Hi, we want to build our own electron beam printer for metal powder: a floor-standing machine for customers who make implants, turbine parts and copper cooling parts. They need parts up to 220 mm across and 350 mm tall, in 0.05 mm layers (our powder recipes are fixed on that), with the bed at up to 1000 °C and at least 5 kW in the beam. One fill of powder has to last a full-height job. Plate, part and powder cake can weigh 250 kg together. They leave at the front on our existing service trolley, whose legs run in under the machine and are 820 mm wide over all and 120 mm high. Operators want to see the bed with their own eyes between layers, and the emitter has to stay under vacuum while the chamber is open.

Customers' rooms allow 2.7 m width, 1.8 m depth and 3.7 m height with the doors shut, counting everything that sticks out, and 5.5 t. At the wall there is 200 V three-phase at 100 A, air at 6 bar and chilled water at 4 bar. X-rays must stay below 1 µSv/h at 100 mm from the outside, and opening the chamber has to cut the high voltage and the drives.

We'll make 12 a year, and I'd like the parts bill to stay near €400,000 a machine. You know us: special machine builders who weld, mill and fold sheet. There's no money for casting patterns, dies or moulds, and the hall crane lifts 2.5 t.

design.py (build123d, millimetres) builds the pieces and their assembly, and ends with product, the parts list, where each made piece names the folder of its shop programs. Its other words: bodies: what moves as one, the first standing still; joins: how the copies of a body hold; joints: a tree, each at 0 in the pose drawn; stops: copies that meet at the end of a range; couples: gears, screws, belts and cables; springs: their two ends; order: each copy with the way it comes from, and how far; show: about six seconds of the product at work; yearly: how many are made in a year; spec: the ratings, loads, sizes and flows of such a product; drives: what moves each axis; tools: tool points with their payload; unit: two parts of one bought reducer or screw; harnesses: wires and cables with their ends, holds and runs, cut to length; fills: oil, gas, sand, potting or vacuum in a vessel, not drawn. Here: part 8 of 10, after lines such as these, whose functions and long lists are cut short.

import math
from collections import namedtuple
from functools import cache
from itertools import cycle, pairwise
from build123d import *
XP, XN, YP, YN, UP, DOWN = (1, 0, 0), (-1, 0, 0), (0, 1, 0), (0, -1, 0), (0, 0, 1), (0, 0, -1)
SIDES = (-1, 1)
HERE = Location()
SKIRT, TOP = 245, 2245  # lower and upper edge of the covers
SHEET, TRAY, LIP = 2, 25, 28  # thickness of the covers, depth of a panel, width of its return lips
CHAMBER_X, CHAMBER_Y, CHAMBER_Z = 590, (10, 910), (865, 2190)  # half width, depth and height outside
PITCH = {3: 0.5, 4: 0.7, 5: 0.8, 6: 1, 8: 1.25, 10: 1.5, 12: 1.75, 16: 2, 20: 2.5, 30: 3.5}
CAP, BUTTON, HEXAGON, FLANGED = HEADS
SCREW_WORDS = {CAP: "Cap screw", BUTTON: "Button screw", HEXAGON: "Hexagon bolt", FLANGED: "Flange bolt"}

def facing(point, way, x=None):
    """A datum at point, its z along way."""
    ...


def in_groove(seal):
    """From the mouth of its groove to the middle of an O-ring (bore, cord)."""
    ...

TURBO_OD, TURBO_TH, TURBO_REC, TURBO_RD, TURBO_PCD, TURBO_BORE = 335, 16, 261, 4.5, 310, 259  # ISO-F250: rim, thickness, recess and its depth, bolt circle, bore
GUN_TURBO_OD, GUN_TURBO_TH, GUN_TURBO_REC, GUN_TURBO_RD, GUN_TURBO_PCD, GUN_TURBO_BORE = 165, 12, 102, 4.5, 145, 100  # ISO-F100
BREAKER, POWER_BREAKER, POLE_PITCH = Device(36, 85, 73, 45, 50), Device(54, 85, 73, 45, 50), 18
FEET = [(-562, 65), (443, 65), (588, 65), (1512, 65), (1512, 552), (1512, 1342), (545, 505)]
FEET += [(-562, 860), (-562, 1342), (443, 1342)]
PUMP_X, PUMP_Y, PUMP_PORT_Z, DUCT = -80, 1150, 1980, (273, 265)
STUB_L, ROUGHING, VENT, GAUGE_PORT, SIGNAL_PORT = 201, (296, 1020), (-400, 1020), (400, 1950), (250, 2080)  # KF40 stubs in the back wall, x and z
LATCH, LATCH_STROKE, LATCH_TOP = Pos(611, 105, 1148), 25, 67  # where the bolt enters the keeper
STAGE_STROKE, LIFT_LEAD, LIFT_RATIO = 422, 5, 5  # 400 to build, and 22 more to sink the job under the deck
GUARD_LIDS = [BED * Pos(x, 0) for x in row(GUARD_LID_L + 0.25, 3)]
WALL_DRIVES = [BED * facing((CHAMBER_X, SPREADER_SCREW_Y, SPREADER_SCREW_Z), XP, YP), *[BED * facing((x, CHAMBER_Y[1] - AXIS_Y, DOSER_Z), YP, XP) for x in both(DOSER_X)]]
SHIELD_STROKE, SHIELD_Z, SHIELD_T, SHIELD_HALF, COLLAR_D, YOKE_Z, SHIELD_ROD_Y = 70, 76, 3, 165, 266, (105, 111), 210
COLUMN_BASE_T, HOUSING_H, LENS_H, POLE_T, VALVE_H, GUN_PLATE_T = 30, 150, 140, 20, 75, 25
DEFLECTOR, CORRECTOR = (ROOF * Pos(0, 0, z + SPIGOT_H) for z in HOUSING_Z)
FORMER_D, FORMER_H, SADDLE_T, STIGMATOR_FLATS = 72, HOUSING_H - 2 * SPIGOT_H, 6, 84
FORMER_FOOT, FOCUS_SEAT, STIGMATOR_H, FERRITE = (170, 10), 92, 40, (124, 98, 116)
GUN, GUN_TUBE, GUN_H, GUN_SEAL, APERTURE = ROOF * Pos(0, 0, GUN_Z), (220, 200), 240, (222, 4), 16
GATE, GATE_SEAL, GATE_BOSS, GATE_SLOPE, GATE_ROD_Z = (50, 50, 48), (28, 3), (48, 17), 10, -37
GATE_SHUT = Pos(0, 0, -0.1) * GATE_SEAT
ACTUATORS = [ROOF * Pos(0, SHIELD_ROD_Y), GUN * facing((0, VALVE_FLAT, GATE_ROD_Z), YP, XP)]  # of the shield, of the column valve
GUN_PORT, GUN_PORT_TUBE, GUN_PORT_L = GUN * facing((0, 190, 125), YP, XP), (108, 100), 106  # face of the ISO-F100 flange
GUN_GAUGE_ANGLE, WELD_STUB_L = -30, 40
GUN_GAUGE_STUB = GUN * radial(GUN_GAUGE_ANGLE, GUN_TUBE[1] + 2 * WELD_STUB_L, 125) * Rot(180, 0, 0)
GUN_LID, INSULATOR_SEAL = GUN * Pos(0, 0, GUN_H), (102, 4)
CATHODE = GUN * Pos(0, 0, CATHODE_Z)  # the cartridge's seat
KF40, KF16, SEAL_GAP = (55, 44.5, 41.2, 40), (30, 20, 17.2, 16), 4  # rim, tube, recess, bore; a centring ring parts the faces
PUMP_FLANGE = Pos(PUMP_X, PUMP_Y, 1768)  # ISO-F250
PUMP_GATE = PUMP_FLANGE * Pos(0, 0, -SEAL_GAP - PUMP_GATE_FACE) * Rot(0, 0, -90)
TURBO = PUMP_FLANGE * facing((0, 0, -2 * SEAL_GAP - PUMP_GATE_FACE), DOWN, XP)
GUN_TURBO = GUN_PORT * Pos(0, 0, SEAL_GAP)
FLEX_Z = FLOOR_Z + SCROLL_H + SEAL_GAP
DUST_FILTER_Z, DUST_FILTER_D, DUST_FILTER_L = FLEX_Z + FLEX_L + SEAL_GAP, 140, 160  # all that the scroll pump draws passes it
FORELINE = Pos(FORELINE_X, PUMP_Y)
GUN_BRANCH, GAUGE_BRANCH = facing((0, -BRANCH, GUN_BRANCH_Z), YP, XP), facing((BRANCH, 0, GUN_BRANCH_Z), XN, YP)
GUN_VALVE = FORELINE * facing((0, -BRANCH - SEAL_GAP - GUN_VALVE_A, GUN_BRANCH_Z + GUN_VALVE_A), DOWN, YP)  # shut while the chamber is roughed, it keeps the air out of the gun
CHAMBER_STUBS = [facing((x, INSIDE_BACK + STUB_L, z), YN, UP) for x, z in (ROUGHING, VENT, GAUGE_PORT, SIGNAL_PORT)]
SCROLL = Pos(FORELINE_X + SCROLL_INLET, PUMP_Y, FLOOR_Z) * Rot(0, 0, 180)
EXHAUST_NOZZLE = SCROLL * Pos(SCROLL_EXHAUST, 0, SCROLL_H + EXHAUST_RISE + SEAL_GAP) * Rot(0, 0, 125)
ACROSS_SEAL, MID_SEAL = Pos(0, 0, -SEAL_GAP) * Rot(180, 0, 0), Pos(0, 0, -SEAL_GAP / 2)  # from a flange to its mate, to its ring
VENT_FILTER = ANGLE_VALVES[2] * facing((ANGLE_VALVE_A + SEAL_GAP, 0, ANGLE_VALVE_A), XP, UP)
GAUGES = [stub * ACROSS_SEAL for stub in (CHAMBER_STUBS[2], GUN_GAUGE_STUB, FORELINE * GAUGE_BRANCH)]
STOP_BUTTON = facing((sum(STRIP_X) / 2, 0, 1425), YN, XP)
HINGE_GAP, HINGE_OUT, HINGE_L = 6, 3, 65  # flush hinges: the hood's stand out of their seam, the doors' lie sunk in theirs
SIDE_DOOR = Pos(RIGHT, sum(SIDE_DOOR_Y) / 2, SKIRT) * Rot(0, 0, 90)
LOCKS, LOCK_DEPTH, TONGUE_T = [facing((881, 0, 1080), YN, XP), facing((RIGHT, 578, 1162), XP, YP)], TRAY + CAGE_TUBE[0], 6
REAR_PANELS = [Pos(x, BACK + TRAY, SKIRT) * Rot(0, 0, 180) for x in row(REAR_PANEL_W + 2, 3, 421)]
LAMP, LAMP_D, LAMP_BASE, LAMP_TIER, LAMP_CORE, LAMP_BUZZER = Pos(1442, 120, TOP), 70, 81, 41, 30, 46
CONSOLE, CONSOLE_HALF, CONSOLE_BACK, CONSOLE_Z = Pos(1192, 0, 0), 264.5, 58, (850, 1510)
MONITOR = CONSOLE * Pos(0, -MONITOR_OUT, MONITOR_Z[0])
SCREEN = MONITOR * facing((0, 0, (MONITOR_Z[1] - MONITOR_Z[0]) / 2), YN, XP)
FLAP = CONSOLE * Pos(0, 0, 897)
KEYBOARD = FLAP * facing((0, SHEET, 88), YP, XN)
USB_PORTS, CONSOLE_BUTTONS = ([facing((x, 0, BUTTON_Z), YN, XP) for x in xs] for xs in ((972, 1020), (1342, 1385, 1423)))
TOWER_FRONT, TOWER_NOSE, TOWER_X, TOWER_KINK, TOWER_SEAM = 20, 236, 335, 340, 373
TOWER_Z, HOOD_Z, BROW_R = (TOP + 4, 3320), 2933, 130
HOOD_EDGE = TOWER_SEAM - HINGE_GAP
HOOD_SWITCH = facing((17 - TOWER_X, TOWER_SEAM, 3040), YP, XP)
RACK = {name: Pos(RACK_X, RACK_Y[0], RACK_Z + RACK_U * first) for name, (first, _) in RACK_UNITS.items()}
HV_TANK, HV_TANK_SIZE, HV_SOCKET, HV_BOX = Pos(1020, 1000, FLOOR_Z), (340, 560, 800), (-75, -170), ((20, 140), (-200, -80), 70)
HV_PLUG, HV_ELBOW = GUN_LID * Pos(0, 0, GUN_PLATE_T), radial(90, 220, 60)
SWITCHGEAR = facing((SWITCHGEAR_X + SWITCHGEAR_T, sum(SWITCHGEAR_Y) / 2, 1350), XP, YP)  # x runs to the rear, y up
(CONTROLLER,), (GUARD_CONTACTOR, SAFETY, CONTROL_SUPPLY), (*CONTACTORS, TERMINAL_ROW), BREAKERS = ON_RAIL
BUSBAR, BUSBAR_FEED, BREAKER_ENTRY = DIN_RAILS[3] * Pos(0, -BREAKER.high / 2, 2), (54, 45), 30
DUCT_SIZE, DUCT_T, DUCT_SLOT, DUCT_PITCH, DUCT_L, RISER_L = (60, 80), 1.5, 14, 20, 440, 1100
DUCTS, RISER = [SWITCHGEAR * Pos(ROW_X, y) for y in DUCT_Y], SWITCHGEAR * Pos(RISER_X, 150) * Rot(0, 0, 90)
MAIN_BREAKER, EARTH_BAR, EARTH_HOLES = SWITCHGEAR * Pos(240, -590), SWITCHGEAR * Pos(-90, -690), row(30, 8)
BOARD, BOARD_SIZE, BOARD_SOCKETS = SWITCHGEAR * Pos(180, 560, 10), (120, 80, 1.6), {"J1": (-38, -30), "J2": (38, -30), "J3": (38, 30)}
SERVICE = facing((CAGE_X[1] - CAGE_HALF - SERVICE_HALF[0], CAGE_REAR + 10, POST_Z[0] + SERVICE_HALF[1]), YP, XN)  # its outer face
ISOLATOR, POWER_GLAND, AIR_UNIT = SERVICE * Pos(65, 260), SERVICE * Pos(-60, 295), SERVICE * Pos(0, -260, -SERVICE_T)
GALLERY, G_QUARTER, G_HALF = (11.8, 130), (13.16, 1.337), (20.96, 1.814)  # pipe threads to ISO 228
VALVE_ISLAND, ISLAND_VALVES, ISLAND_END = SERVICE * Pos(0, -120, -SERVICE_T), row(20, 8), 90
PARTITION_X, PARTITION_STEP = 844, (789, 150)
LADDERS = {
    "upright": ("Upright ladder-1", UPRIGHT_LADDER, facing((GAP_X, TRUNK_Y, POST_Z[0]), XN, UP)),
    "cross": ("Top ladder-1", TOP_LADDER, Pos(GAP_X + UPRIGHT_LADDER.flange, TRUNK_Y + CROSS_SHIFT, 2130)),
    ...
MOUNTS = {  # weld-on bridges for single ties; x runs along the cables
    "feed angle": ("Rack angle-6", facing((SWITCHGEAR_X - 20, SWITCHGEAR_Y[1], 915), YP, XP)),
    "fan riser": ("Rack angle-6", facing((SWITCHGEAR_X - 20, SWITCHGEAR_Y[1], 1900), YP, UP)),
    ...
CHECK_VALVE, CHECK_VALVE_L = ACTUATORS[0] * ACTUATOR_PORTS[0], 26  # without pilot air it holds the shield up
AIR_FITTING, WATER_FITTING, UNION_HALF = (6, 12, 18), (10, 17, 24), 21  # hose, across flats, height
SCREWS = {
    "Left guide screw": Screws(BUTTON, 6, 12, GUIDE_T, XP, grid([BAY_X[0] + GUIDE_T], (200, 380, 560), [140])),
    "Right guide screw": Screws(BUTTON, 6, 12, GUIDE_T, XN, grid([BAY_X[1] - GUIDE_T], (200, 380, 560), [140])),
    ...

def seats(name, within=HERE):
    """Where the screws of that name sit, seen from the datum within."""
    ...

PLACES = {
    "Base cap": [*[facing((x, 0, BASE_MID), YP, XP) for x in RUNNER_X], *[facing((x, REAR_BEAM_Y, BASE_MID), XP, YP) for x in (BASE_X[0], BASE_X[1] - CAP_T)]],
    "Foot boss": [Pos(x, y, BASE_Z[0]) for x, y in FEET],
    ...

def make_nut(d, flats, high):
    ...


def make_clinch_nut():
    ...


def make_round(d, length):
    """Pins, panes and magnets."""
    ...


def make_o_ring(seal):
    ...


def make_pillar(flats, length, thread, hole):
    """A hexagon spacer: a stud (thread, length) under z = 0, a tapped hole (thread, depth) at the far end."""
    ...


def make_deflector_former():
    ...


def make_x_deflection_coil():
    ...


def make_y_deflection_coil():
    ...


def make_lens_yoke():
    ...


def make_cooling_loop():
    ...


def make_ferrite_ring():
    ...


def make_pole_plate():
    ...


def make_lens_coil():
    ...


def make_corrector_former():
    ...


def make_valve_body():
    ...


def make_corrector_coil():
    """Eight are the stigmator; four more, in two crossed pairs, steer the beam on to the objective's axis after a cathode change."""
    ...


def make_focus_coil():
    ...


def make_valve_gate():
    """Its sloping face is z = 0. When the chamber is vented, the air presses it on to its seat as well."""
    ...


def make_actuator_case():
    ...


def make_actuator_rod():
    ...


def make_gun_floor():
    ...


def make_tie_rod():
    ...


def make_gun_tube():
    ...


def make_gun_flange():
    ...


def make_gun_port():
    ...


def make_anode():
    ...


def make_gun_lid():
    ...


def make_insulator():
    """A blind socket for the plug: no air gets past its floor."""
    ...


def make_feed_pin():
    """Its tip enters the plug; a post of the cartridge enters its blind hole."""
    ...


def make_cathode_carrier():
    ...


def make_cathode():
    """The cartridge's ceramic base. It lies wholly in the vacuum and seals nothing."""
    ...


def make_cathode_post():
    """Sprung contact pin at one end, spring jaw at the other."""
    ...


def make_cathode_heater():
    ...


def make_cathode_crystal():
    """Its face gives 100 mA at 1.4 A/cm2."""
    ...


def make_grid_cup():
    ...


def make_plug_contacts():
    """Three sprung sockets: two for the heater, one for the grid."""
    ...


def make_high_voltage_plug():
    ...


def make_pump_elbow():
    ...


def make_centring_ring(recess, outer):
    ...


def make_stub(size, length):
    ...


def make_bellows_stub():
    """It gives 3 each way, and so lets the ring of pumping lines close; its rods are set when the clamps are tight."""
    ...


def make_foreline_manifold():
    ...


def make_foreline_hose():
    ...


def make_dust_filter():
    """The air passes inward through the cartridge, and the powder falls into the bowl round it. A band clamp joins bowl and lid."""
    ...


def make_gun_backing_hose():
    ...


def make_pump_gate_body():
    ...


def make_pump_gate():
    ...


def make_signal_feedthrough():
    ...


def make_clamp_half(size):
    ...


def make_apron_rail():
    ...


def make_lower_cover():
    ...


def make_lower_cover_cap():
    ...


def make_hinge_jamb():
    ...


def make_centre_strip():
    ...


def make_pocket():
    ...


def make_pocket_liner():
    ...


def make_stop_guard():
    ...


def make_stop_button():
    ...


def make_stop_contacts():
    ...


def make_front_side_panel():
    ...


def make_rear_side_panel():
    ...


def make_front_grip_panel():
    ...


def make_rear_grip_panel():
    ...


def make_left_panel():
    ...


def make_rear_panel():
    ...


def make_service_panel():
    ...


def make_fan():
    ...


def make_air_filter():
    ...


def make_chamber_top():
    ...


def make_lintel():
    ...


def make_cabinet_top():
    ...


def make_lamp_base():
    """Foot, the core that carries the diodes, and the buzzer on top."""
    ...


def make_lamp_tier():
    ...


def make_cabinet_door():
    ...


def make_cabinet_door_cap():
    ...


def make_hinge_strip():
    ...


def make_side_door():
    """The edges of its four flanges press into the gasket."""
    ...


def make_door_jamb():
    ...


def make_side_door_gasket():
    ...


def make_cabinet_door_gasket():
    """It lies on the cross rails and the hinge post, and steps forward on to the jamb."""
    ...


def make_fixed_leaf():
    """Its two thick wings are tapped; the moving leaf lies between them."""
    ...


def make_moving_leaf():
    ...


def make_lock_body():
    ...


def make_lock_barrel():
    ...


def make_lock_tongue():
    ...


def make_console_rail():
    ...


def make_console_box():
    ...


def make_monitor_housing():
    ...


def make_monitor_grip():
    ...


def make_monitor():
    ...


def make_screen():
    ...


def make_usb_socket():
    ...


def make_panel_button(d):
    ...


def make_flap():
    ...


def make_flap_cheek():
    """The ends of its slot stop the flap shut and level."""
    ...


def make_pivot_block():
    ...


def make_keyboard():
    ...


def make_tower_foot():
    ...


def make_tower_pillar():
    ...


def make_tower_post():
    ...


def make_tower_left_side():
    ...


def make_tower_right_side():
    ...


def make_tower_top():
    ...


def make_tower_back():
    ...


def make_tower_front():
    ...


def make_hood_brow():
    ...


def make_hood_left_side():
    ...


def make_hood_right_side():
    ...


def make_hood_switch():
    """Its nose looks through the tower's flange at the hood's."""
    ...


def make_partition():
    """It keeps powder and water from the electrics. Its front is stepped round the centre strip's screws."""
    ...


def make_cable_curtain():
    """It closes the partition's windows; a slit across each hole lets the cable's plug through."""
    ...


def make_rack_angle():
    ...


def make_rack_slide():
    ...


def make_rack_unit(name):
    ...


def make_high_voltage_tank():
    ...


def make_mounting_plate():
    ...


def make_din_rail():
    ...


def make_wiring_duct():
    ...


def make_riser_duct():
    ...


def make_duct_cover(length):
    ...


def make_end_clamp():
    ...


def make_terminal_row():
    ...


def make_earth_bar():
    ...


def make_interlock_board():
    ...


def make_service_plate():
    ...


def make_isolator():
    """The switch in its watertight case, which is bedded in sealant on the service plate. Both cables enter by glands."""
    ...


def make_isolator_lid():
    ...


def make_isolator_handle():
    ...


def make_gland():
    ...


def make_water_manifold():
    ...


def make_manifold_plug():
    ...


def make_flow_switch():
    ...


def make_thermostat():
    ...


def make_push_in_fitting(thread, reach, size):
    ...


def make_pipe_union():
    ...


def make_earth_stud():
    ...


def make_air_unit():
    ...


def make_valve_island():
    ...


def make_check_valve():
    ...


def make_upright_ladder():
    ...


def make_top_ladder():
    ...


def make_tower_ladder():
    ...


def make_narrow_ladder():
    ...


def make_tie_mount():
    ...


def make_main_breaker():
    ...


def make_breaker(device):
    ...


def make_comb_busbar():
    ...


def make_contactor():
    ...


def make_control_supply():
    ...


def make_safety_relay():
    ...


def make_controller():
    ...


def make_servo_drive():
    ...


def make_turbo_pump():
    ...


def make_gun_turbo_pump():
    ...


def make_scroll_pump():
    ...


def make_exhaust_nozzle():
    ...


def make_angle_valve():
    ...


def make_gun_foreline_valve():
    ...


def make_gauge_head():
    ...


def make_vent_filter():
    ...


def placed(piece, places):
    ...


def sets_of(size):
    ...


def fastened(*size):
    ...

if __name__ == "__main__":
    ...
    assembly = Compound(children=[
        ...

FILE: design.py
        DEFLECTOR * make_deflector_former(),  # Deflector former-1
        *placed(make_x_deflection_coil(), PLACES["X deflection coil"]),  # X deflection coil
        *placed(make_y_deflection_coil(), PLACES["Y deflection coil"]),  # Y deflection coil
        DEFLECTOR * Pos(0, 0, FORMER_FOOT[1]) * make_ferrite_ring(),  # Ferrite ring-1
        *placed(make_lens_yoke(), PLACES["Lens yoke"]),  # Lens yoke
        *placed(make_cooling_loop(), PLACES["Cooling loop"]),  # Cooling loop
        *placed(make_lens_coil(), PLACES["Lens coil"]),  # Lens coil
        *placed(make_pole_plate(), PLACES["Pole plate"]),  # Pole plate
        CORRECTOR * make_corrector_former(),  # Corrector former-1
        *placed(make_corrector_coil(), PLACES["Corrector coil"]),  # Corrector coil
        CORRECTOR * Pos(0, 0, FORMER_FOOT[1]) * make_focus_coil(),  # Focus coil-1
        GUN * make_valve_body(),  # Valve body-1
        GUN * Pos(0, SHIELD_STROKE) * GATE_SHUT * in_groove(GATE_SEAL) * make_o_ring(GATE_SEAL),  # Valve gate seal-1
        GUN * Pos(0, SHIELD_STROKE) * GATE_SHUT * make_valve_gate(),  # Valve gate-1
        *placed(make_actuator_case(), PLACES["Actuator case"]),  # Actuator case
        *placed(make_actuator_rod(), PLACES["Actuator rod"]),  # Actuator rod
        *placed(make_tie_rod(), PLACES["Tie rod"]),  # Tie rod
        *placed(make_nut(12, 18, 10.8), PLACES["Tie rod nut"]),  # Tie rod nut
        *placed(make_o_ring(GUN_SEAL), PLACES["Gun seal"]),  # Gun seal
        GUN * make_gun_floor(),  # Gun floor-1
        GUN * make_gun_tube(),  # Gun tube-1
        GUN_LID * make_gun_flange(),  # Gun flange-1
        GUN_PORT * make_gun_port(),  # Gun port-1
        GUN * make_anode(),  # Anode-1
        GUN_LID * Pos(0, 0, GUN_PLATE_T - 12) * in_groove(INSULATOR_SEAL) * make_o_ring(INSULATOR_SEAL),  # Insulator seal-1
        GUN_LID * make_gun_lid(),  # Gun lid-1
        GUN_LID * Pos(0, 0, GUN_PLATE_T) * make_insulator(),  # Insulator-1
        CATHODE * make_cathode_carrier(),  # Cathode carrier-1
        CATHODE * make_cathode(),  # Cathode-1
        *placed(make_cathode_post(), PLACES["Cathode post"]),  # Cathode post
        *placed(make_cathode_heater(), PLACES["Cathode heater"]),  # Cathode heater
        CATHODE * make_cathode_crystal(),  # Cathode crystal-1
        *placed(make_feed_pin(), PLACES["Feed pin"]),  # Feed pin
        CATHODE * make_grid_cup(),  # Grid cup-1
        HV_PLUG * make_high_voltage_plug(),  # High-voltage plug-1
        HV_PLUG * make_plug_contacts(),  # Plug contacts-1
        PUMP_FLANGE * make_pump_elbow(),  # Pump elbow-1
        *placed(make_centring_ring(TURBO_REC, 290), PLACES["Pump ring"]),  # Pump ring
        GUN_TURBO * MID_SEAL * make_centring_ring(GUN_TURBO_REC, 128),  # Gun pump ring-1
        *placed(make_centring_ring(KF40[2], 52), PLACES["KF40 ring"]),  # KF40 ring
        *placed(make_centring_ring(KF16[2], 28), PLACES["KF16 ring"]),  # KF16 ring
        *placed(make_stub(KF40, STUB_L), PLACES["Chamber stub"]),  # Chamber stub
        CHAMBER_STUBS[0] * make_bellows_stub(),  # Bellows stub-1
        *placed(make_stub(KF40, WELD_STUB_L), PLACES["Foreline stub"]),  # Foreline stub
        FORELINE * GUN_BRANCH * make_stub(KF16, WELD_STUB_L),  # Gun line stub-1
        GUN_VALVE * make_gun_foreline_valve(),  # Gun foreline valve-1
        FORELINE * make_foreline_manifold(),  # Foreline manifold-1
        FORELINE * Pos(0, 0, FLEX_Z) * make_foreline_hose(),  # Foreline hose-1
        FORELINE * Pos(0, 0, DUST_FILTER_Z) * make_dust_filter(),  # Dust filter-1
        HERE * make_gun_backing_hose(),  # Gun backing hose-1
        PUMP_GATE * make_pump_gate_body(),  # Pump gate body-1
        PUMP_GATE * make_pump_gate(),  # Pump gate-1
        CHAMBER_STUBS[3] * ACROSS_SEAL * make_signal_feedthrough(),  # Signal feedthrough-1
        *placed(make_clamp_half(KF40), PLACES["KF40 clamp"]),  # KF40 clamp
        *placed(make_clamp_half(KF16), PLACES["KF16 clamp"]),  # KF16 clamp
        TURBO * make_turbo_pump(),  # Turbo pump-1
        GUN_TURBO * make_gun_turbo_pump(),  # Gun turbo pump-1
        SCROLL * make_scroll_pump(),  # Scroll pump-1
        EXHAUST_NOZZLE * make_exhaust_nozzle(),  # Exhaust nozzle-1
        VENT_FILTER * make_vent_filter(),  # Vent filter-1
        *placed(make_angle_valve(), PLACES["Angle valve"]),  # Angle valve
        *placed(make_gauge_head(), PLACES["Gauge head"]),  # Gauge head
        *placed(make_apron_rail(), PLACES["Apron rail"]),  # Apron rail
        *placed(make_lower_cover_cap(), PLACES["Lower cover cap"]),  # Lower cover cap
        HERE * make_lower_cover(),  # Lower cover-1
        HERE * make_hinge_jamb(),  # Hinge jamb-1
        HERE * make_centre_strip(),  # Centre strip-1
        HERE * make_pocket(),  # Pocket-1
        HERE * make_pocket_liner(),  # Pocket liner-1
        STOP_BUTTON * make_stop_guard(),  # Stop guard-1
        STOP_BUTTON * make_stop_button(),  # Stop button-1
        STOP_BUTTON * make_stop_contacts(),  # Stop contacts-1
        *placed(make_front_side_panel(), PLACES["Front side panel"]),  # Front side panel
        *placed(make_rear_side_panel(), PLACES["Rear side panel"]),  # Rear side panel
        *placed(make_front_grip_panel(), PLACES["Front grip panel"]),  # Front grip panel
        *placed(make_rear_grip_panel(), PLACES["Rear grip panel"]),  # Rear grip panel
        *placed(make_left_panel(), PLACES["Left panel"]),  # Left panel
        *placed(make_rear_panel(), PLACES["Rear panel"]),  # Rear panel
        REAR_PANELS[1] * make_service_panel(),  # Service panel-1
        *placed(make_fan(), PLACES["Fan"]),  # Fan
        *placed(make_air_filter(), PLACES["Air filter"]),  # Air filter
        HERE * make_chamber_top(),  # Chamber top-1
        Pos(0, CHAMBER_Y[0] + 2, TOP - SHEET) * make_lintel(),  # Lintel-1
        HERE * make_cabinet_top(),  # Cabinet top-1
        LAMP * make_lamp_base(),  # Lamp base-1
        LAMP * Pos(0, 0, LAMP_BASE) * make_lamp_tier(),  # Green lamp-1
        LAMP * Pos(0, 0, LAMP_BASE + LAMP_TIER) * make_lamp_tier(),  # Amber lamp-1
        LAMP * Pos(0, 0, LAMP_BASE + 2 * LAMP_TIER) * make_lamp_tier(),  # Red lamp-1
        HERE * make_cabinet_door(),  # Cabinet door-1
        *placed(make_cabinet_door_cap(), PLACES["Cabinet door cap"]),  # Cabinet door cap
        HERE * make_hinge_strip(),  # Hinge strip-1
        SIDE_DOOR * make_side_door(),  # Side door-1
        *placed(make_door_jamb(), PLACES["Door jamb"]),  # Door jamb
        HERE * make_side_door_gasket(),  # Side door gasket-1
        HERE * make_cabinet_door_gasket(),  # Cabinet door gasket-1
        *placed(make_fixed_leaf(), PLACES["Fixed leaf"]),  # Fixed leaf
        *placed(make_moving_leaf(), PLACES["Moving leaf"]),  # Moving leaf
        *placed(make_lock_body(), PLACES["Lock body"]),  # Lock body
        *placed(make_lock_barrel(), PLACES["Lock barrel"]),  # Lock barrel
        *placed(make_nut(22, 27, 5), PLACES["Lock nut"]),  # Lock nut
        *placed(make_lock_tongue(), PLACES["Lock tongue"]),  # Lock tongue
        *placed(make_console_rail(), PLACES["Console rail"]),  # Console rail
        CONSOLE * make_console_box(),  # Console box-1
        MONITOR * make_monitor_housing(),  # Monitor housing-1
        MONITOR * make_monitor_grip(),  # Monitor grip-1
        SCREEN * make_monitor(),  # Monitor-1
        SCREEN * make_screen(),  # Screen-1
        *placed(make_usb_socket(), PLACES["USB socket"]),  # USB socket
        CONSOLE_BUTTONS[0] * make_panel_button(16),  # Start button-1
        CONSOLE_BUTTONS[1] * make_panel_button(16),  # Reset button-1
        CONSOLE_BUTTONS[2] * make_panel_button(6),  # Power lamp-1
        FLAP * make_flap(),  # Flap-1
        *placed(make_flap_cheek(), PLACES["Flap cheek"]),  # Flap cheek
        *placed(make_pivot_block(), PLACES["Pivot block"]),  # Pivot block
        KEYBOARD * make_keyboard(),  # Keyboard-1
        FLAP * facing((230, SHEET, 150), YP) * make_round(14, CONSOLE_BACK - SHEET),  # Flap catch-1
        *placed(make_tower_pillar(), PLACES["Tower pillar"]),  # Tower pillar
        HERE * make_tower_foot(),  # Tower foot-1
        *placed(make_tower_post(), PLACES["Tower post"]),  # Tower post
        *placed(make_clinch_nut(), PLACES["Clinch nut"]),  # Clinch nut
        HERE * make_tower_left_side(),  # Tower left side-1
        HERE * make_tower_right_side(),  # Tower right side-1
        Pos(0, 0, TOWER_Z[1]) * make_tower_top(),  # Tower top-1
        HERE * make_tower_back(),  # Tower back-1
        HERE * make_tower_front(),  # Tower front-1
        HERE * make_hood_brow(),  # Hood brow-1
        HERE * make_hood_left_side(),  # Hood left side-1
        facing((17 - TOWER_X, HOOD_EDGE, 3120), YP) * make_round(16, HINGE_GAP),  # Hood magnet-1
        HERE * make_hood_right_side(),  # Hood right side-1
        HOOD_SWITCH * make_hood_switch(),  # Hood switch-1
        HERE * make_partition(),  # Partition-1
        Pos(PARTITION_X, 0) * make_cable_curtain(),  # Cable curtain-1
        *placed(make_rack_angle(), PLACES["Rack angle"]),  # Rack angle
        *placed(make_rack_slide(), PLACES["Rack slide"]),  # Rack slide
        RACK["High-voltage inverter"] * make_rack_unit("High-voltage inverter"),  # High-voltage inverter-1
        RACK["Backup supply"] * make_rack_unit("Backup supply"),  # Backup supply-1
        RACK["Lens supply"] * make_rack_unit("Lens supply"),  # Lens supply-1
        RACK["Deflection amplifier"] * make_rack_unit("Deflection amplifier"),  # Deflection amplifier-1
        RACK["Scan generator"] * make_rack_unit("Scan generator"),  # Scan generator-1
        RACK["Computer"] * make_rack_unit("Computer"),  # Computer-1
        RACK["Turbo controller"] * make_rack_unit("Turbo controller"),  # Turbo controller-1
        HV_TANK * make_high_voltage_tank(),  # High-voltage tank-1
        SWITCHGEAR * make_mounting_plate(),  # Mounting plate-1
        *placed(make_din_rail(), PLACES["DIN rail"]),  # DIN rail
        *placed(make_wiring_duct(), PLACES["Wiring duct"]),  # Wiring duct
        *placed(make_end_clamp(), PLACES["End clamp"]),  # End clamp
        TERMINAL_ROW * make_terminal_row(),  # Terminal row-1
        EARTH_BAR * make_earth_bar(),  # Earth bar-1
        *placed(make_pillar(6, 10, (3, 5), (3, 6)), PLACES["Board standoff"]),  # Board standoff
        BOARD * make_interlock_board(),  # Interlock board-1
        RISER * make_riser_duct(),  # Riser duct-1
        RISER * make_duct_cover(RISER_L),  # Riser cover-1
        *placed(make_duct_cover(DUCT_L), PLACES["Duct cover"]),  # Duct cover
        MAIN_BREAKER * make_main_breaker(),  # Main breaker-1
        BREAKERS[0] * make_breaker(POWER_BREAKER),  # Inverter breaker-1
        BREAKERS[1] * make_breaker(POWER_BREAKER),  # Drive breaker-1
        *placed(make_breaker(BREAKER), PLACES["Branch breaker"]),  # Branch breaker
        BUSBAR * make_comb_busbar(),  # Comb busbar-1
        *placed(make_contactor(), PLACES["Contactor"]),  # Contactor
        CONTROL_SUPPLY * make_control_supply(),  # Control supply-1
        SAFETY * make_safety_relay(),  # Safety relay-1
        CONTROLLER * make_controller(),  # Controller-1
        *placed(make_servo_drive(), PLACES["Servo drive"]),  # Servo drive
        SERVICE * make_service_plate(),  # Service plate-1
        ISOLATOR * make_isolator(),  # Isolator-1
        ISOLATOR * make_isolator_lid(),  # Isolator lid-1
        ISOLATOR * make_isolator_handle(),  # Isolator handle-1
        *placed(make_nut(50, 58, 8), PLACES["Gland nut"]),  # Gland nut
        *placed(make_gland(), PLACES["Gland"]),  # Gland
        *placed(make_water_manifold(), PLACES["Water manifold"]),  # Water manifold
        *placed(make_manifold_plug(), PLACES["Manifold plug"]),  # Manifold plug
        AIR_UNIT * make_air_unit(),  # Air unit-1
        VALVE_ISLAND * make_valve_island(),  # Valve island-1
        CHECK_VALVE * make_check_valve(),  # Check valve-1
        *placed(make_flow_switch(), PLACES["Flow switch"]),  # Flow switch
        *placed(make_thermostat(), PLACES["Thermostat"]),  # Thermostat
        *placed(make_push_in_fitting(5, 4, AIR_FITTING), PLACES["Air fitting"]),  # Air fitting
        *placed(make_push_in_fitting(G_QUARTER[0], 8, WATER_FITTING), PLACES["Water fitting"]),  # Water fitting
        *placed(make_pipe_union(), PLACES["Pipe union"]),  # Pipe union
        *placed(make_earth_stud(), PLACES["Earth stud"]),  # Earth stud
        LADDERS["upright"][2] * make_upright_ladder(),  # Upright ladder-1
        LADDERS["tower"][2] * make_tower_ladder(),  # Tower ladder-1
        *placed(make_top_ladder(), PLACES["Top ladder"]),  # Top ladder
        *placed(make_narrow_ladder(), PLACES["Narrow ladder"]),  # Narrow ladder
        *placed(make_tie_mount(), PLACES["Tie mount"]),  # Tie mount
        *fastened(BUTTON, 3, 6),  # Button screw M3x6
        *fastened(BUTTON, 4, 6),  # Button screw M4x6
        *fastened(BUTTON, 4, 10),  # Button screw M4x10
        *fastened(BUTTON, 5, 8),  # Button screw M5x8
        *fastened(BUTTON, 5, 16),  # Button screw M5x16
        *fastened(BUTTON, 6, 12),  # Button screw M6x12
        *fastened(CAP, 4, 75),  # Cap screw M4x75
        *fastened(CAP, 5, 16),  # Cap screw M5x16
        *fastened(CAP, 5, 45),  # Cap screw M5x45
        *fastened(CAP, 6, 16),  # Cap screw M6x16
        *fastened(CAP, 6, 20),  # Cap screw M6x20
        *fastened(CAP, 6, 25),  # Cap screw M6x25
        *fastened(CAP, 6, 50),  # Cap screw M6x50
        *fastened(CAP, 8, 20),  # Cap screw M8x20
        *fastened(CAP, 8, 25),  # Cap screw M8x25
        *fastened(CAP, 8, 40),  # Cap screw M8x40
        *fastened(CAP, 8, 50),  # Cap screw M8x50
        *fastened(CAP, 10, 40),  # Cap screw M10x40
        *fastened(CAP, 12, 50),  # Cap screw M12x50
        *fastened(HEXAGON, 8, 25),  # Hexagon bolt M8x25
        *fastened(HEXAGON, 10, 30),  # Hexagon bolt M10x30
        *fastened(HEXAGON, 16, 50),  # Hexagon bolt M16x50
        *fastened(FLANGED, 6, 20),  # Flange bolt M6x20
    ])


# ======== Words of the product's description ========
SIGNAL_TOWER = "signal tower 70, three LED tiers and buzzer, 24 V 5 W"
FLUSH_HINGE = "steel flush hinge 65, one leaf tapped M4, one to weld on"
CAM_LOCK = "keyed quarter-turn cabinet lock with pull grip"
CARTRIDGE = "lanthanum hexaboride cathode cartridge with graphite heater 10 V 8 A, plug-in base with flange 44"
GUN_PLUG = "high-voltage elbow plug 75 kV, three poles, flange 170, pilot contact that closes when seated"
GATE_VALVE = "vacuum gate valve ISO-F250 with air cylinder 63 x 270 and end switches"
TOUCH_MONITOR = "touch monitor 19 inch, 24 V 30 W, VESA 100"
MAIN_ISOLATOR = "main isolator 3-pole 125 A, worked through the floor of its steel case 260 x 225 x 190, IP66"


def made(material, finish="stainless", **more):
    return {"material": material, "finish": finish, **more}


def bought(name, finish=None, material=None, grams=None, threads=None):
    return {key: value for key, value in dict(bought=name, finish=finish, material=material, grams=grams, threads=threads).items() if value}


def o_ring(seal):
    return bought(f"ORING {seal[0]}x{seal[1]}", "black rubber", "rubber FKM")


def female(d, start, end, at=HERE, pitch=None):
    ends = [[round(v, 3) for v in (at * Pos(0, 0, z)).position] for z in (start, end)]
    return {"male": False, "d": d, "pitch": pitch or PITCH[d], "from": ends[0], "to": ends[1]}


def male(*sizes, **more):
    return {**female(*sizes, **more), "male": True}


def tapped(name, within):
    s = SCREWS[name]
    return [female(s.d, -s.grip, -s.length - 0.5, at) for at in seats(name, within)]


def ported(places, thread=(5, 0.8), deep=5):
    return [female(thread[0], 0, -deep, at, thread[1]) for at in places]


def with_folders(pieces):
    return {name: piece if "bought" in piece else {"folder": name.lower().replace(" ", "_").replace("-", "_"), **piece} for name, piece in pieces.items()}


def screw_name(s):
    return f"{SCREW_WORDS[s.kind]} M{s.d}x{s.length}"


def copies_of(name):
    if name not in SCREWS:
        return [f"{name}-{k + 1}" for k in range(len(PLACES.get(name, [HERE])))]
    sets = [other for other in sets_of(SCREWS[name][:3]) for _ in seats(other)]
    return [f"{screw_name(SCREWS[name])}-{k + 1}" for k, other in enumerate(sets) if other == name]


def each(*names):
    """The copies that these names stand for: all of a piece or a set of screws or, with a number, one of them."""
    copies = []
    for name in names:
        stem, _, number = name.rpartition("-")
        if stem in SCREWS:
            copies.append(copies_of(stem)[int(number) - 1])
        else:
            copies += [name] if number.isdigit() or name.startswith("@") else copies_of(name)
    return copies


def joined(how, first, *others):
    return [[each(first)[0], other, how] for other in each(*others)]


def paired(how, few, many):
    """Each copy of few, with its even share of many."""
    few, many = each(few), each(many)
    return [[few[k * len(few) // len(many)], other, how] for k, other in enumerate(many)]


def way_of(at, way=UP):
    return [round(v, 6) for v in (at * Pos(way)).position - at.position]


def joint(name, kind, at, axis, span=None, on="frame", **more):
    return {"name": name, "type": kind, "on": on, "moves": name, "at": list(at.position), "axis": list(axis), **({"range": list(span)} if span else {}), **more}


def stop(name, value, *between):
    return {"joint": name, "at": value, "between": each(*between)}


def drive(name, fixed, moving, rated, peak, speed, **more):
    return {"joint": name, "by": each(fixed, moving), "rated": rated, "peak": peak, "speed": speed, **more}


def first(*names):
    return {"put": each(*names)}


def put(way, travel, *names):
    return {"put": each(*names), "from": list(way), "travel": travel}


def one_by_one(way, travel, *names):
    return [put(way, travel, copy) for copy in each(*names)]


def stacked(way, travel, *names):
    return [put(way, travel, name) for name in names]


def led(path, *names):
    return {"put": each(*names), "path": [list(move) for move in path]}


def screwed(*names, only=slice(None)):
    """Steps that drive these screws home, one for each way that they point."""
    steps = []
    for name in names:
        ways = {}
        for copy, at in list(zip(each(name), seats(name)))[only]:
            ways.setdefault(tuple(way_of(at)), []).append(copy)
        steps += [put(way, SCREWS[name].length + 2, *copies) for way, copies in ways.items()]
    return steps


def singly(name, only=slice(None), travel=None):
    """Screws that stand round something go in one at a time."""
    return [put(way_of(at), travel or SCREWS[name].length + 2, copy) for copy, at in list(zip(each(name), seats(name)))[only]]


def round_motor(name, k=0):
    """A motor's four screws are laid into the corners of its case from the side."""
    s = SCREWS[name]
    return [led([way_of(s.at[k], Vector(s.way) * (s.length + 2)), way_of(s.at[k], (1.5 * x, 1.5 * y, 0))], copy) for copy, (x, y, _) in zip(each(name)[4 * k:], s.points)]


def round_actuator(k):
    """The first of its six screws is led past the socket."""
    past = [way_of(ACTUATORS[k], move) for move in ((0, 0, 30), (20, 0, 0), (0, 0, 700))]
    return [led(past, f"Actuator screw-{6 * k + 1}"), *singly("Actuator screw", slice(6 * k + 1, 6 * k + 6), 260)]


def from_both_sides(name, path, only=slice(None), middle=0):
    """Leads the screws on the right in along path, and those on the left along its mirror image."""
    screws = list(zip(each(name), seats(name)))[only]
    return [led([(s * x, y, z) for x, y, z in path], *[copy for copy, at in screws if s * (at.position.X - middle) > 0]) for s in SIDES]


def group(name, *steps):
    return {"group": name, "steps": list(steps)}


def dosing_unit(k):
    ends = ((2 * k - 1, YN, YP, 40), (2 * k, YP, YN, 260))  # bush, its way out and in, travel
    brackets = [group(f"doser end {n}", first(f"Doser bracket-{BUSH_BRACKETS[n - 1]}"), put(out, 30, f"Bearing bush-{n}"), put(back, 20, f"Roller seal-{n}")) for n, out, back, _ in ends]
    return [*brackets, group(
        f"doser {k}", first(f"Doser housing-{k}"), put(YP, 310, *[f"Doser wiper-{n}" for n, *_ in ends]), put(YP, 340, f"Dosing roller-{k}"),
        *[put(out, travel, f"@doser end {n}") for n, out, _, travel in ends], *screwed("Doser end screw", only=slice(4 * k - 4, 4 * k)),
        *[put(out, travel, f"Roller bearing outer-{n}", f"Roller bearing inner-{n}") for n, out, _, travel in ends], put(YP, 30, f"Inner coupling-{k + 1}"))]


def wall_drive(k):
    out = way_of(WALL_DRIVES[k - 1])
    return [
        put(out, 20, f"Feedthrough seal-{k}"), put(out, 70, f"Feedthrough housing-{k}", f"Feedthrough shaft-{k}"), *screwed("Feedthrough screw", only=slice(6 * k - 6, 6 * k)),
        put(out, 30, f"Motor coupling-{k}"), led([Vector(out) * 140, (0, 40, 0), Vector(out) * 125, (0, 700, 0)], f"Lantern-{k}"), *screwed("Lantern screw", only=slice(4 * k - 4, 4 * k)),
        put(out, 40, f"Wall motor case-{k}", f"Wall motor shaft-{k}"), *round_motor("Wall motor screw", k - 1)]

def hopper_and_bin(k):
    pair = (2 * k - 1, 2 * k)
    return [
        group(f"hopper {k}", first(f"Hopper flange-{k}"), *one_by_one(UP, 50, f"Hopper shutter-{k}", *[f"{piece}-{n}" for piece in ("Hopper wall", "Hopper end") for n in pair], f"Hopper lid-{k}")),
        put(YN, 700, f"@hopper {k}"),
        group(f"bin {k}", first(f"Bin floor-{k}"), *one_by_one(UP, 50, *[f"Bin wall-{n}" for n in pair])), put(YN, 700, f"@bin {k}")]


def cam_lock(k):
    out, back = way_of(LOCKS[k - 1]), way_of(LOCKS[k - 1], DOWN)
    return [put(out, 80, f"Lock body-{k}", f"Lock barrel-{k}"), put(back, 80, f"Lock nut-{k}"), put(back, 20, f"Lock tongue-{k}"), put(back, 20, f"Tongue screw-{k}")]


def flush_hinges(*numbers):
    return [put(XP, 40, f"Fixed leaf-{k}", f"Moving leaf-{k}") for k in numbers]


def kf_clamps(name):
    """The halves on the gun's gauge come in over the gauge, between the gun's flanges."""
    halves = [led([way_of(at, (0, 30, 0)), way_of(at, (0, 0, -250))], half) if half in ("KF40 clamp-19", "KF40 clamp-20") else put(way_of(at, YP), 30, half)
              for half, at in zip(each(name), PLACES[name])]
    screws = singly(f"{name} screw", travel=70)
    if name == "KF16 clamp":
        screws[1] = led([(0, 0, 45), (120, 0, 0)], "KF16 clamp screw-2")  # under the foreline valve
    return [*halves, *screws]


def plugged(*names):
    """Steps that bring these copies in, each along its own axis."""
    return [put(way_of(PLACES[copy.rpartition("-")[0]][int(copy.rpartition("-")[2]) - 1]), 25, copy) for copy in each(*names)]


def mounts(*hosts):
    return [f"Tie mount-{k}" for k, (host, _) in enumerate(MOUNTS.values(), 1) if host in each(*hosts)]


def mounts_on(*hosts):
    return plugged(*mounts(*hosts))


KF_PAIRS = [  # the two flanges in each clamp
    ("Foreline stub-1", "Angle valve-1"), ("Foreline stub-2", "Dust filter"), ("Foreline stub-3", "Angle valve-2"), ("Bellows stub", "Angle valve-2"),
    ("Chamber stub-1", "Angle valve-3"), ("Chamber stub-2", "Gauge head-1"), ("Chamber stub-3", "Signal feedthrough"), ("Turbo pump", "Angle valve-1"),
    ("Foreline hose", "Scroll pump"), ("Foreline stub-4", "Gauge head-2"), ("Foreline stub-5", "Gauge head-3"), ("Angle valve-3", "Vent filter"),
    ("Scroll pump", "Exhaust nozzle"), ("Dust filter", "Foreline hose"),
    ("Gun line stub", "Gun foreline valve"), ("Gun turbo pump", "Gun backing hose"), ("Gun foreline valve", "Gun backing hose"),
]
CLINCH_NUTS = {host: each("Clinch nut")[a:b] for host, (a, b) in zip(("Monitor housing", "Tower front", "Tower left side", "Tower right side"), pairwise((0, 4, 8, 11, 14)))}
OVER_COLUMN = [(0, 0, 350), (0, 30, 0), (0, 0, 800)]  # past the gun's pump
BUSH_BRACKETS = (2, 1, 3, 4)
FILTER_DOWELS, FLAP_DOWELS = each("Dowel pin")[:2], each("Dowel pin")[2:]
ORDER = [
    # base, stand and cage
    group("base", first("Rear beam"), put(YN, 100, "Middle runner"), put(XN, 100, "Bay beam"),
          put(XP, 100, "Front beam", "Middle beam"), put(XN, 200, "Left runner"), put(XP, 200, "Right runner"),
          put(DOWN, 60, "Foot boss"), put(YN, 20, *each("Base cap")[:3]), put(XN, 20, "Base cap-4"), put(XP, 20, "Base cap-5", "Anchor pad"),
          put(UP, 100, "Leg", "Pit guard lug"), put(UP, 50, "Stand bar"), *plugged("Narrow ladder-8")),
    first("@base"), put(DOWN, 30, "Foot nut"), *[put(DOWN, 80, f"Foot stud-{k + 1}", f"Foot pad-{k + 1}") for k in range(len(FEET))],
    put(XP, 50, "Left guide"), put(XN, 50, "Right guide"), *screwed("Left guide screw", "Right guide screw"),
    put(YN, 650, "Trolley stop"), *screwed("Trolley stop screw"), put(YP, 30, "Dock sensor"), *screwed("Dock sensor screw"), put(UP, 700, "Pump shelf"), *screwed("Shelf screw"),
    group("cage", first("Rear sill"), put(YN, 50, "Left sill", "Middle sill", "Right sill"),
          *stacked(UP, 60, "Cross rail-1", "Outrigger", "Cabinet floor", "Post", "Rack angle", "Partition", "Door jamb"), put(YP, 60, "Service plate"),
          put(XP, 60, *each("Rack slide")[:len(RACK)]), put(XN, 60, *each("Rack slide")[len(RACK):]),
          put(UP, 50, "Rear head rail"), put(UP, 50, "Left head rail", "Middle head rail", "Right head rail"), put(UP, 50, *each("Cross rail")[1:]),
          put(XN, 1950, "Top ladder-1"), put(XN, 60, "Upright ladder"), *plugged(*each("Narrow ladder")[:5], *each("Earth stud")[:3], "Earth stud-5", "Earth stud-7"),
          *mounts_on("Post", "Rack angle", "Rear head rail")),
    led([(0, 0, 20), (-120, 0, 0), (0, 0, 700)], "@cage"), *singly("Cage bolt", slice(8), 65), led([(0, 0, 65), (200, 0, 0), (0, -400, 0)], "Cage bolt-9"),
    # chamber, with the lift under it
    group("bellows flange", first("Bellows flange"), put(UP, 20, "Shaft wiper")),
    group("stage shaft", first("Shaft foot"), put(UP, 30, "Stage shaft"), put(UP, 650, "Bellows"), put(UP, 550, "@bellows flange"), put(UP, 520, "Bellows seal")),
    group("lift slide", first("Lift arm"), put(YP, 30, "Saddle"), *screwed("Lift arm screw"), put(UP, 600, "Lift screw", "Lift nut"), *screwed("Lift nut screw")),
    group("lift drive", first("Motor mount"), put(UP, 70, "Gearbox housing", "Gearbox shaft", "Gearbox hub"), *screwed("Gearbox screw"),
          put(UP, 40, "Lift motor case", "Lift motor shaft"), *round_motor("Lift motor screw"), *singly("Hub screw", travel=45), put(DOWN, 40, "Gearbox pulley"), put(XN, 20, "Set screw-2")),
    group("lift", first("Lift back plate"), put(YP, 30, "Lift cheek"), put(UP, 30, "Lift head plate"), *mounts_on("Lift back plate", "Lift cheek"),
          put(YN, 150, "Lift rail"), *screwed("Lift rail screw"), put(DOWN, 620, "Lift block"), put(YP, 90, "Lift sensor"), put(DOWN, 20, "Stop stud-1"),
          led([(0, 0, -30), (0, -200, 0)], "@lift slide"), *screwed("Saddle screw"), put(UP, 40, "Lift bearing outer", "Lift bearing inner"),
          put(DOWN, 110, "Lift foot plate"), *screwed("Lift foot screw"), put(UP, 20, "Stop stud-2"), put(DOWN, 110, "Lift support", "Lift support ring"), *screwed("Lift support screw"),
          put(DOWN, 50, "Lift lock nut"), put(DOWN, 40, "Screw pulley"), put(XP, 20, "Set screw-1"),
          put(YP, 120, "@lift drive"), *screwed("Motor mount screw"), {"put": each("Lift belt"), "in_place": "wound"},  # it is slipped over the pulleys and then tensioned
          put(DOWN, 90, "Belt guard"), *screwed("Belt guard screw")),
    group("chamber", first("Chamber floor"), *stacked(UP, 50, "Chamber back wall"), put(XN, 50, "Chamber left wall"),
          put(XP, 50, "Chamber right wall"), put(UP, 50, "Chamber roof"), put(YN, 50, "Chamber frame"), put(DOWN, 60, "Floor rib"),
          put(XN, 60, "Chamber rib-1", "Chamber rib-2", "Hinge pad"), put(XP, 60, "Chamber rib-3", "Chamber rib-4"),
          put(YP, 60, "Chamber rib-5", "Chamber rib-6", "Chamber stub", "Bellows stub", "Pump elbow"),
          put(UP, 400, "Wall pipe"), *plugged("Narrow ladder-6", "Narrow ladder-7", "Top ladder-2", "Earth stud-4"),
          put(UP, 30, "Tower ladder"), *mounts_on("Chamber back wall", "Chamber roof"),
          put(DOWN, 520, "@stage shaft"), *singly("Bellows flange screw"), put(DOWN, 200, "@lift"), *singly("Lift bolt"), *screwed("Shaft foot screw"),
          put(DOWN, 60, "Fitting seal-3"), put(DOWN, 680, "Thermocouple")),
    put(UP, 2150, "@chamber"), *from_both_sides("Chamber bolt", [(0, 0, -55), (-90, 0, 0), (0, 0, -140), (0, -900, 0)]),
    # powder gear
    group("cooler", first("Cooling pipe"), *one_by_one(YN, 500, "Cold plate")), group("tank", first("Build tank"), put(DOWN, 440, "Tank jacket")),
    group("spreader", first("Carriage"), put(XP, 110, "Spreader screw", "Spreader nut"), *screwed("Spreader nut screw"), put(XP, 80, "Fixed support", "Fixed support ring"),
          put(XP, 50, "Spreader lock nut"), put(XP, 30, "Inner coupling-1"), put(XN, 30, "Free support", "Free support ring"), put(DOWN, 30, "Spreader arm"), *screwed("Spreader arm screw"),
          *stacked(XP, 20, "Comb-1", "Comb clamp-1"), *stacked(XN, 20, "Comb-2", "Comb clamp-2"), *screwed("Comb screw")),
    *dosing_unit(1), *dosing_unit(2),
    group("deck", first("Deck"), put(UP, 30, "Fence", "Guard wall", "Stop stud-3", "Stop stud-4"), *screwed("Fence screw", "Guard wall screw"),
          put(UP, 30, "Spreader rail"), *screwed("Spreader rail screw"), put(XN, 220, "Spreader block"), put(UP, 80, "@spreader"),
          *screwed("Carriage screw", "Fixed support screw", "Free support screw"),
          put(UP, 100, "Screw guard"), *screwed("Screw guard screw"), put(UP, 100, "@doser 1"), put(UP, 100, "@doser 2"), *screwed("Doser foot screw"),
          *stacked(DOWN, 460, "@cooler", "Tank rail"), *singly("Tank rail screw", travel=420), *screwed("Cold plate screw"), put(UP, 150, "Bed ring"), put(YN, 400, "@tank")),
    put(UP, 30, "Deck pillar"), led([(0, 0, 450), (0, -1000, 0)], "@deck"), led([(0, 0, 200), (0, -900, 0)], "Deck screw"),
    group("stage", first("Stage"), put(UP, 30, "Plate probe", "Levelling screw"), put(UP, 40, "Stage insulation"), {"put": each("Rim seal"), "in_place": "wound"}),
    led([(0, 0, 100), (0, -700, 0)], "@stage"), led([(0, -27, 0), (0, 0, -STAGE_STROKE), (0, -600, 0)], "Stage screw"),  # it is driven with the stage run down
    put(UP, 60, "Plate post"), led([(0, 0, 40), (0, -700, 0)], "Start plate"),
    put(DOWN, 60, "Fitting seal-1", "Fitting seal-2"), put(DOWN, 60, "Water feedthrough"), *plugged("Pipe union-1", "Pipe union-2"),
    *wall_drive(1), *wall_drive(2), *wall_drive(3), led([(5, 0, 0), (0, 900, 0)], "Cable curtain"),
    group("rod guide", first("Rod guide"), put(UP, 30, "Rod guide bush"), put(UP, 220, "Shield rod")),
    put(YN, 900, "@rod guide"), led([(0, -45, 0), (0, 0, -230), (0, -900, 0)], "Rod guide screw"),
    put(DOWN, 20, "Detector standoff", "Shield hanger"), put(DOWN, 20, "Detector plate"), *screwed("Detector screw"),
    put(UP, 20, "Feedthrough seal-4"), put(UP, 130, "Actuator case-1", "Actuator rod-1"), *round_actuator(0), put(XP, 25, "Check valve"),
    group("heat shield", first("Heat shield plate"), put(DOWN, 30, "Inner heat shield"), put(DOWN, 460, "Outer heat shield")),
    put(YN, 700, "@heat shield"), *from_both_sides("Hanger screw", [(0, 0, -25), (50, 0, 0), (0, -800, 0)]),
    group("scatter shield", first("Shield plate"), put(UP, 30, "Shield collar"), put(UP, 80, "Shield yoke")),
    led([(0, 0, -62), (0, -750, 0)], "@scatter shield"), led([(0, 0, -70), (0, -900, 0)], "Yoke screw"),
    *[led([(0, 0, 4), (-GUARD_LIDS[k - 1].position.X, 0, 1), (0, 0, 110), (380, 0, 0), (0, -1000, 0)], f"Guard lid-{k}") for k in (1, 3, 2)],
    *from_both_sides("Guard lid screw", [(0, 0, 100), (85, 0, 0), (0, -1000, 0)]),
    *hopper_and_bin(1), *hopper_and_bin(2), *from_both_sides("Hopper screw", [(0, 0, 20), (150, 0, 0), (0, -900, 0)]),
    # beam column
    group("deflector", first("Deflector former"), put(YP, 80, "X deflection coil-1"), put(YN, 80, "X deflection coil-2"),
          put(XP, 80, "Y deflection coil-1"), put(XN, 80, "Y deflection coil-2"), put(UP, 150, "Ferrite ring")),
    group("corrector", first("Corrector former"), put(UP, FORMER_H, "Focus coil"), *plugged("Corrector coil")),
    *[group(f"lens {k}", first(f"Lens yoke-{k}"), put(DOWN, 70, f"Cooling loop-{k}"), *plugged(f"Pipe union-{2 * k + 1}", f"Pipe union-{2 * k + 2}"),
            put(UP, 120, f"Lens coil-{k}"), *plugged(f"Coil socket-{2 * k}"), put(UP, 90, f"Pole plate-{k}"), *screwed("Pole screw", only=slice(3 * k - 3, 3 * k))) for k in (1, 2)],
    group("column valve", first("Valve body"), put(DOWN, 30, "Liner seal-2"), put(UP, 60, "Valve gate"), put(UP, 20, "Valve gate seal", "Gun seal-1"),
          put(YP, 20, "Feedthrough seal-5"), put(YP, 80, "Actuator case-2", "Actuator rod-2"), *round_actuator(1)),
    group("gun neck", first("Gun flange"), put(DOWN, 30, "Cooling loop-3"), *plugged("Pipe union-7", "Pipe union-8")),
    group("gun chamber", first("Gun floor"), *mounts_on("Gun floor"), *stacked(UP, 30, "Gun tube", "@gun neck"), put(YP, 80, "Gun port"),
          put(way_of(GUN_GAUGE_STUB, DOWN), 30, "Foreline stub-4"), put(UP, 240, "Anode"), *screwed("Anode screw"), put(UP, 20, "Gun seal-2")),
    group("cathode head", first("Insulator"), put(DOWN, 35, "Feed pin"), put(DOWN, 20, "Cathode carrier"),
          put(DOWN, 50, "Cathode", "Cathode post", "Cathode heater", "Cathode crystal"), *screwed("Cathode screw"), put(DOWN, 60, "Grid cup")),
    group("column", first("Column base"), *stacked(UP, 40, "Liner seal-1", "Liner tube"),
          put(UP, 620, "@deflector"), *singly("Former screw", slice(3)), put(UP, 620, "Column housing-1"), *plugged("Coil socket-1"),
          *stacked(UP, 620, "@lens 1", "@corrector"), *singly("Former screw", slice(3, 6)),
          put(UP, 620, "Column housing-2"), *plugged("Coil socket-3"), *stacked(UP, 620, "@lens 2", "@column valve"), put(UP, 700, "Tie rod"),
          put(UP, 60, "@gun chamber"), *one_by_one(UP, 25, "Tie rod nut"), *stacked(UP, 30, "Gun lid", "Insulator seal"), *screwed("Gun lid screw"), put(UP, 200, "@cathode head"),
          put(UP, 120, "High-voltage plug", "Plug contacts"), *screwed("Plug screw"),
          put(YP, 20, "Gun pump ring"), put(YP, 200, "Gun turbo pump"), *singly("Gun turbo bolt")),
    put(UP, 80, "Column seal"), put(UP, 300, "@column"), *singly("Column bolt", travel=100),
    # pumps and lines
    put(XP, 20, "KF16 ring-2"), led([(10, 0, 0), (0, 0, 2100)], "Gun backing hose"), *stacked(DOWN, 20, "KF16 ring-3", "Gun foreline valve", "Air fitting-12"), put(YP, 20, "KF16 ring-1"),
    put(DOWN, 20, "Pump ring-1"), led([(0, 0, -10), (-20, 0, 0), (0, 450, 0)], "Pump gate body", "Pump gate"), *singly("Pump gate bolt", slice(6)),
    *from_both_sides("Pump gate bolt", [(0, 0, 35), (260, 0, 0), (0, 500, 0)], slice(6, 12), PUMP_X),
    put(DOWN, 20, "Pump ring-2"), led([(0, 0, -20), (0, 450, 0)], "Turbo pump"), *singly("Turbo bolt", slice(1)), led([(0, 0, -32), (150, -40, 0)], "Turbo bolt-2"), *singly("Turbo bolt", slice(2, 12)),
    put(YP, 20, "KF40 ring-5", "KF40 ring-6", "KF40 ring-7"), put(YP, 30, "Signal feedthrough"),
    put(YP, 30, "Angle valve-3"), put(YP, 30, "Gauge head-1"),
    put(way_of(GAUGES[1]), 20, "KF40 ring-10"), put(way_of(GAUGES[1]), 30, "Gauge head-2"),
    led([(0, 0, 50), (0, 450, 0)], "Scroll pump"),
    *[led([(0, 0, 27), (0, y, 0), (0, 0, 50)], *each("Scroll pump screw")[k::2]) for k, y in enumerate((60, -60))],
    group("foreline", first("Foreline manifold"), put(UP, 20, "Foreline stub-1"), put(DOWN, 20, "Foreline stub-2"),
          put(XP, 20, "Foreline stub-3", "Foreline stub-5"), put(YN, 20, "Gun line stub"), *mounts_on("Foreline manifold")),
    *stacked(UP, 20, "KF40 ring-9", "Foreline hose", "KF40 ring-14", "Dust filter", "KF40 ring-2"), put((0, 1, 1), 30, "@foreline"), put(UP, 20, "KF40 ring-1"),
    put(XP, 20, "KF40 ring-3", "KF40 ring-8"), put(YP, 20, "KF40 ring-4"),
    put((1, 0, 1), 30, "Angle valve-1"), put((1, 1, 0), 30, "Angle valve-2"),
    put(XP, 20, "KF40 ring-11"), put(XP, 30, "Gauge head-3"), *stacked(DOWN, 20, "KF40 ring-12", "Vent filter"),
    *stacked(UP, 20, "KF40 ring-13", "Exhaust nozzle"), *kf_clamps("KF40 clamp"), *kf_clamps("KF16 clamp"),
    # chamber door
    put(XN, 100, "Hinge jamb"), *screwed("Jamb screw"), put(XN, 60, "Hinge bracket"), *screwed("Hinge bracket screw"), put(UP, 60, "Door stop pin"),
    put(YN, 30, "Door seal"), put(YP, 60, "Door sensor"),
    group("latch", first("Latch cylinder", "Latch piston"), put(DOWN, 20, "Latch bolt"), put(DOWN, 80, "Latch block"), *screwed("Latch cylinder screw")),
    put(XP, 50, "@latch"), *singly("Latch block screw", travel=70),
    group("lower leaf", first("Lower hinge leaf"), put(DOWN, 30, "Hinge bush-1"), put(UP, 30, "Hinge bush-2"), put(YN, 20, "Stop arm"), *screwed("Stop arm screw"), put(YP, 45, "Door buffer")),
    group("upper leaf", first("Upper hinge leaf"), put(DOWN, 30, "Hinge bush-3"), put(UP, 30, "Hinge bush-4")),
    group("door cover", first("Door cover"), put(YP, 120, "Door cover cap"), put(YP, 120, "Handle backing"), put(YN, 20, "Handle"), *screwed("Handle screw")),
    group("filter", first("Filter ring"), put(YP, 20, "Filter glass", "Filter arm"), *screwed("Filter arm screw")),
    group("door", first("Door plate"), put(YN, 30, "Door rib"), *stacked(YN, 80, "@lower leaf", "@upper leaf"), *screwed("Hinge leaf screw"), put(YP, 20, "Keeper"), *screwed("Keeper screw"),
          *stacked(YN, 80, "Viewport seal", "Pressure glass", "Glass cushion-1", "Lead glass", "Glass cushion-2", "Viewport housing"), *screwed("Viewport screw"),
          *stacked(YP, 20, "Guard glass", "Guard ring"), *screwed("Guard ring screw"), *stacked(YN, 40, "Filter post", *FILTER_DOWELS), put(XN, 20, "Cover spacer")),
    put(YN, 60, "Hinge washer"), {**put(YN, 300, "@door"), "aside": {copy: [0, 0, LATCH_STROKE] for copy in each("Latch bolt", "Latch piston")}},
    put(UP, 140, "Hinge pin"), put(XN, 30, "Upper drag screw", "Lower drag screw"),
    put(YN, 220, "@door cover"), *screwed("Door cover screw", "Door spacer screw"), *stacked(YN, 40, "@filter", "Filter lever"),
    # cabinet
    led([(0, 0, 50), (0, 750, 0)], "High-voltage tank"), *singly("High-voltage tank screw", travel=60), *one_by_one(YN, 650, *RACK), *screwed("Rack screw"),
    group("switchgear", first("Mounting plate"), put(XP, 30, "DIN rail", "Wiring duct", "Earth bar", "Board standoff"), put(XP, 90, "Riser duct"),
          *screwed("DIN rail screw", "Duct screw", "Riser screw", "Earth bar screw", "Earth lug screw", "Earth feed screw"),
          put(YP, 560, *each("End clamp")[::2]), *one_by_one(YP, 560, "Controller", "Contactor", "Safety relay", "Control supply",
              "Terminal row", "Inverter breaker", "Drive breaker", "Branch breaker"), put(DOWN, 20, "Comb busbar"),
          put(YP, 300, *each("End clamp")[1::2]), put(XP, 180, "Main breaker"), put(XP, 180, "Servo drive"),
          put(XP, 180, "Interlock board"), *screwed("Main breaker screw", "Servo drive screw", "Board screw")),
    led([(20, 0, 0), (0, 750, 0)], "@switchgear"), *screwed("Mounting plate screw"),
    group("isolator", first("Isolator"), put(XP, 20, "Gland-3"), led([(-20, 0, 0), (0, -200, 0)], "Gland nut-3")),
    put(YN, 30, "Water manifold", "Air unit", "Valve island"), *plugged("Manifold plug"), led([(0, -30, 0), (-45, 0, 0), (0, 0, 260), (0, 500, 0)], "@isolator"),
    put(YP, 40, "Isolator handle", "Gland-1", "Gland-2"),
    led([(0, -200, 0), (0, 0, -40), (-245, 0, 0), (0, 400, 0)], "Gland nut-1"), led([(0, -120, 0), (-300, 0, 0), (0, 300, 0)], "Gland nut-2"),
    *screwed("Isolator screw", "Water manifold screw", "Air unit screw", "Valve island screw"),
    *plugged(*each("Air fitting")[:-1], "Thermostat", "Pipe union-9", "Pipe union-10", "Flow switch", "Water fitting"),
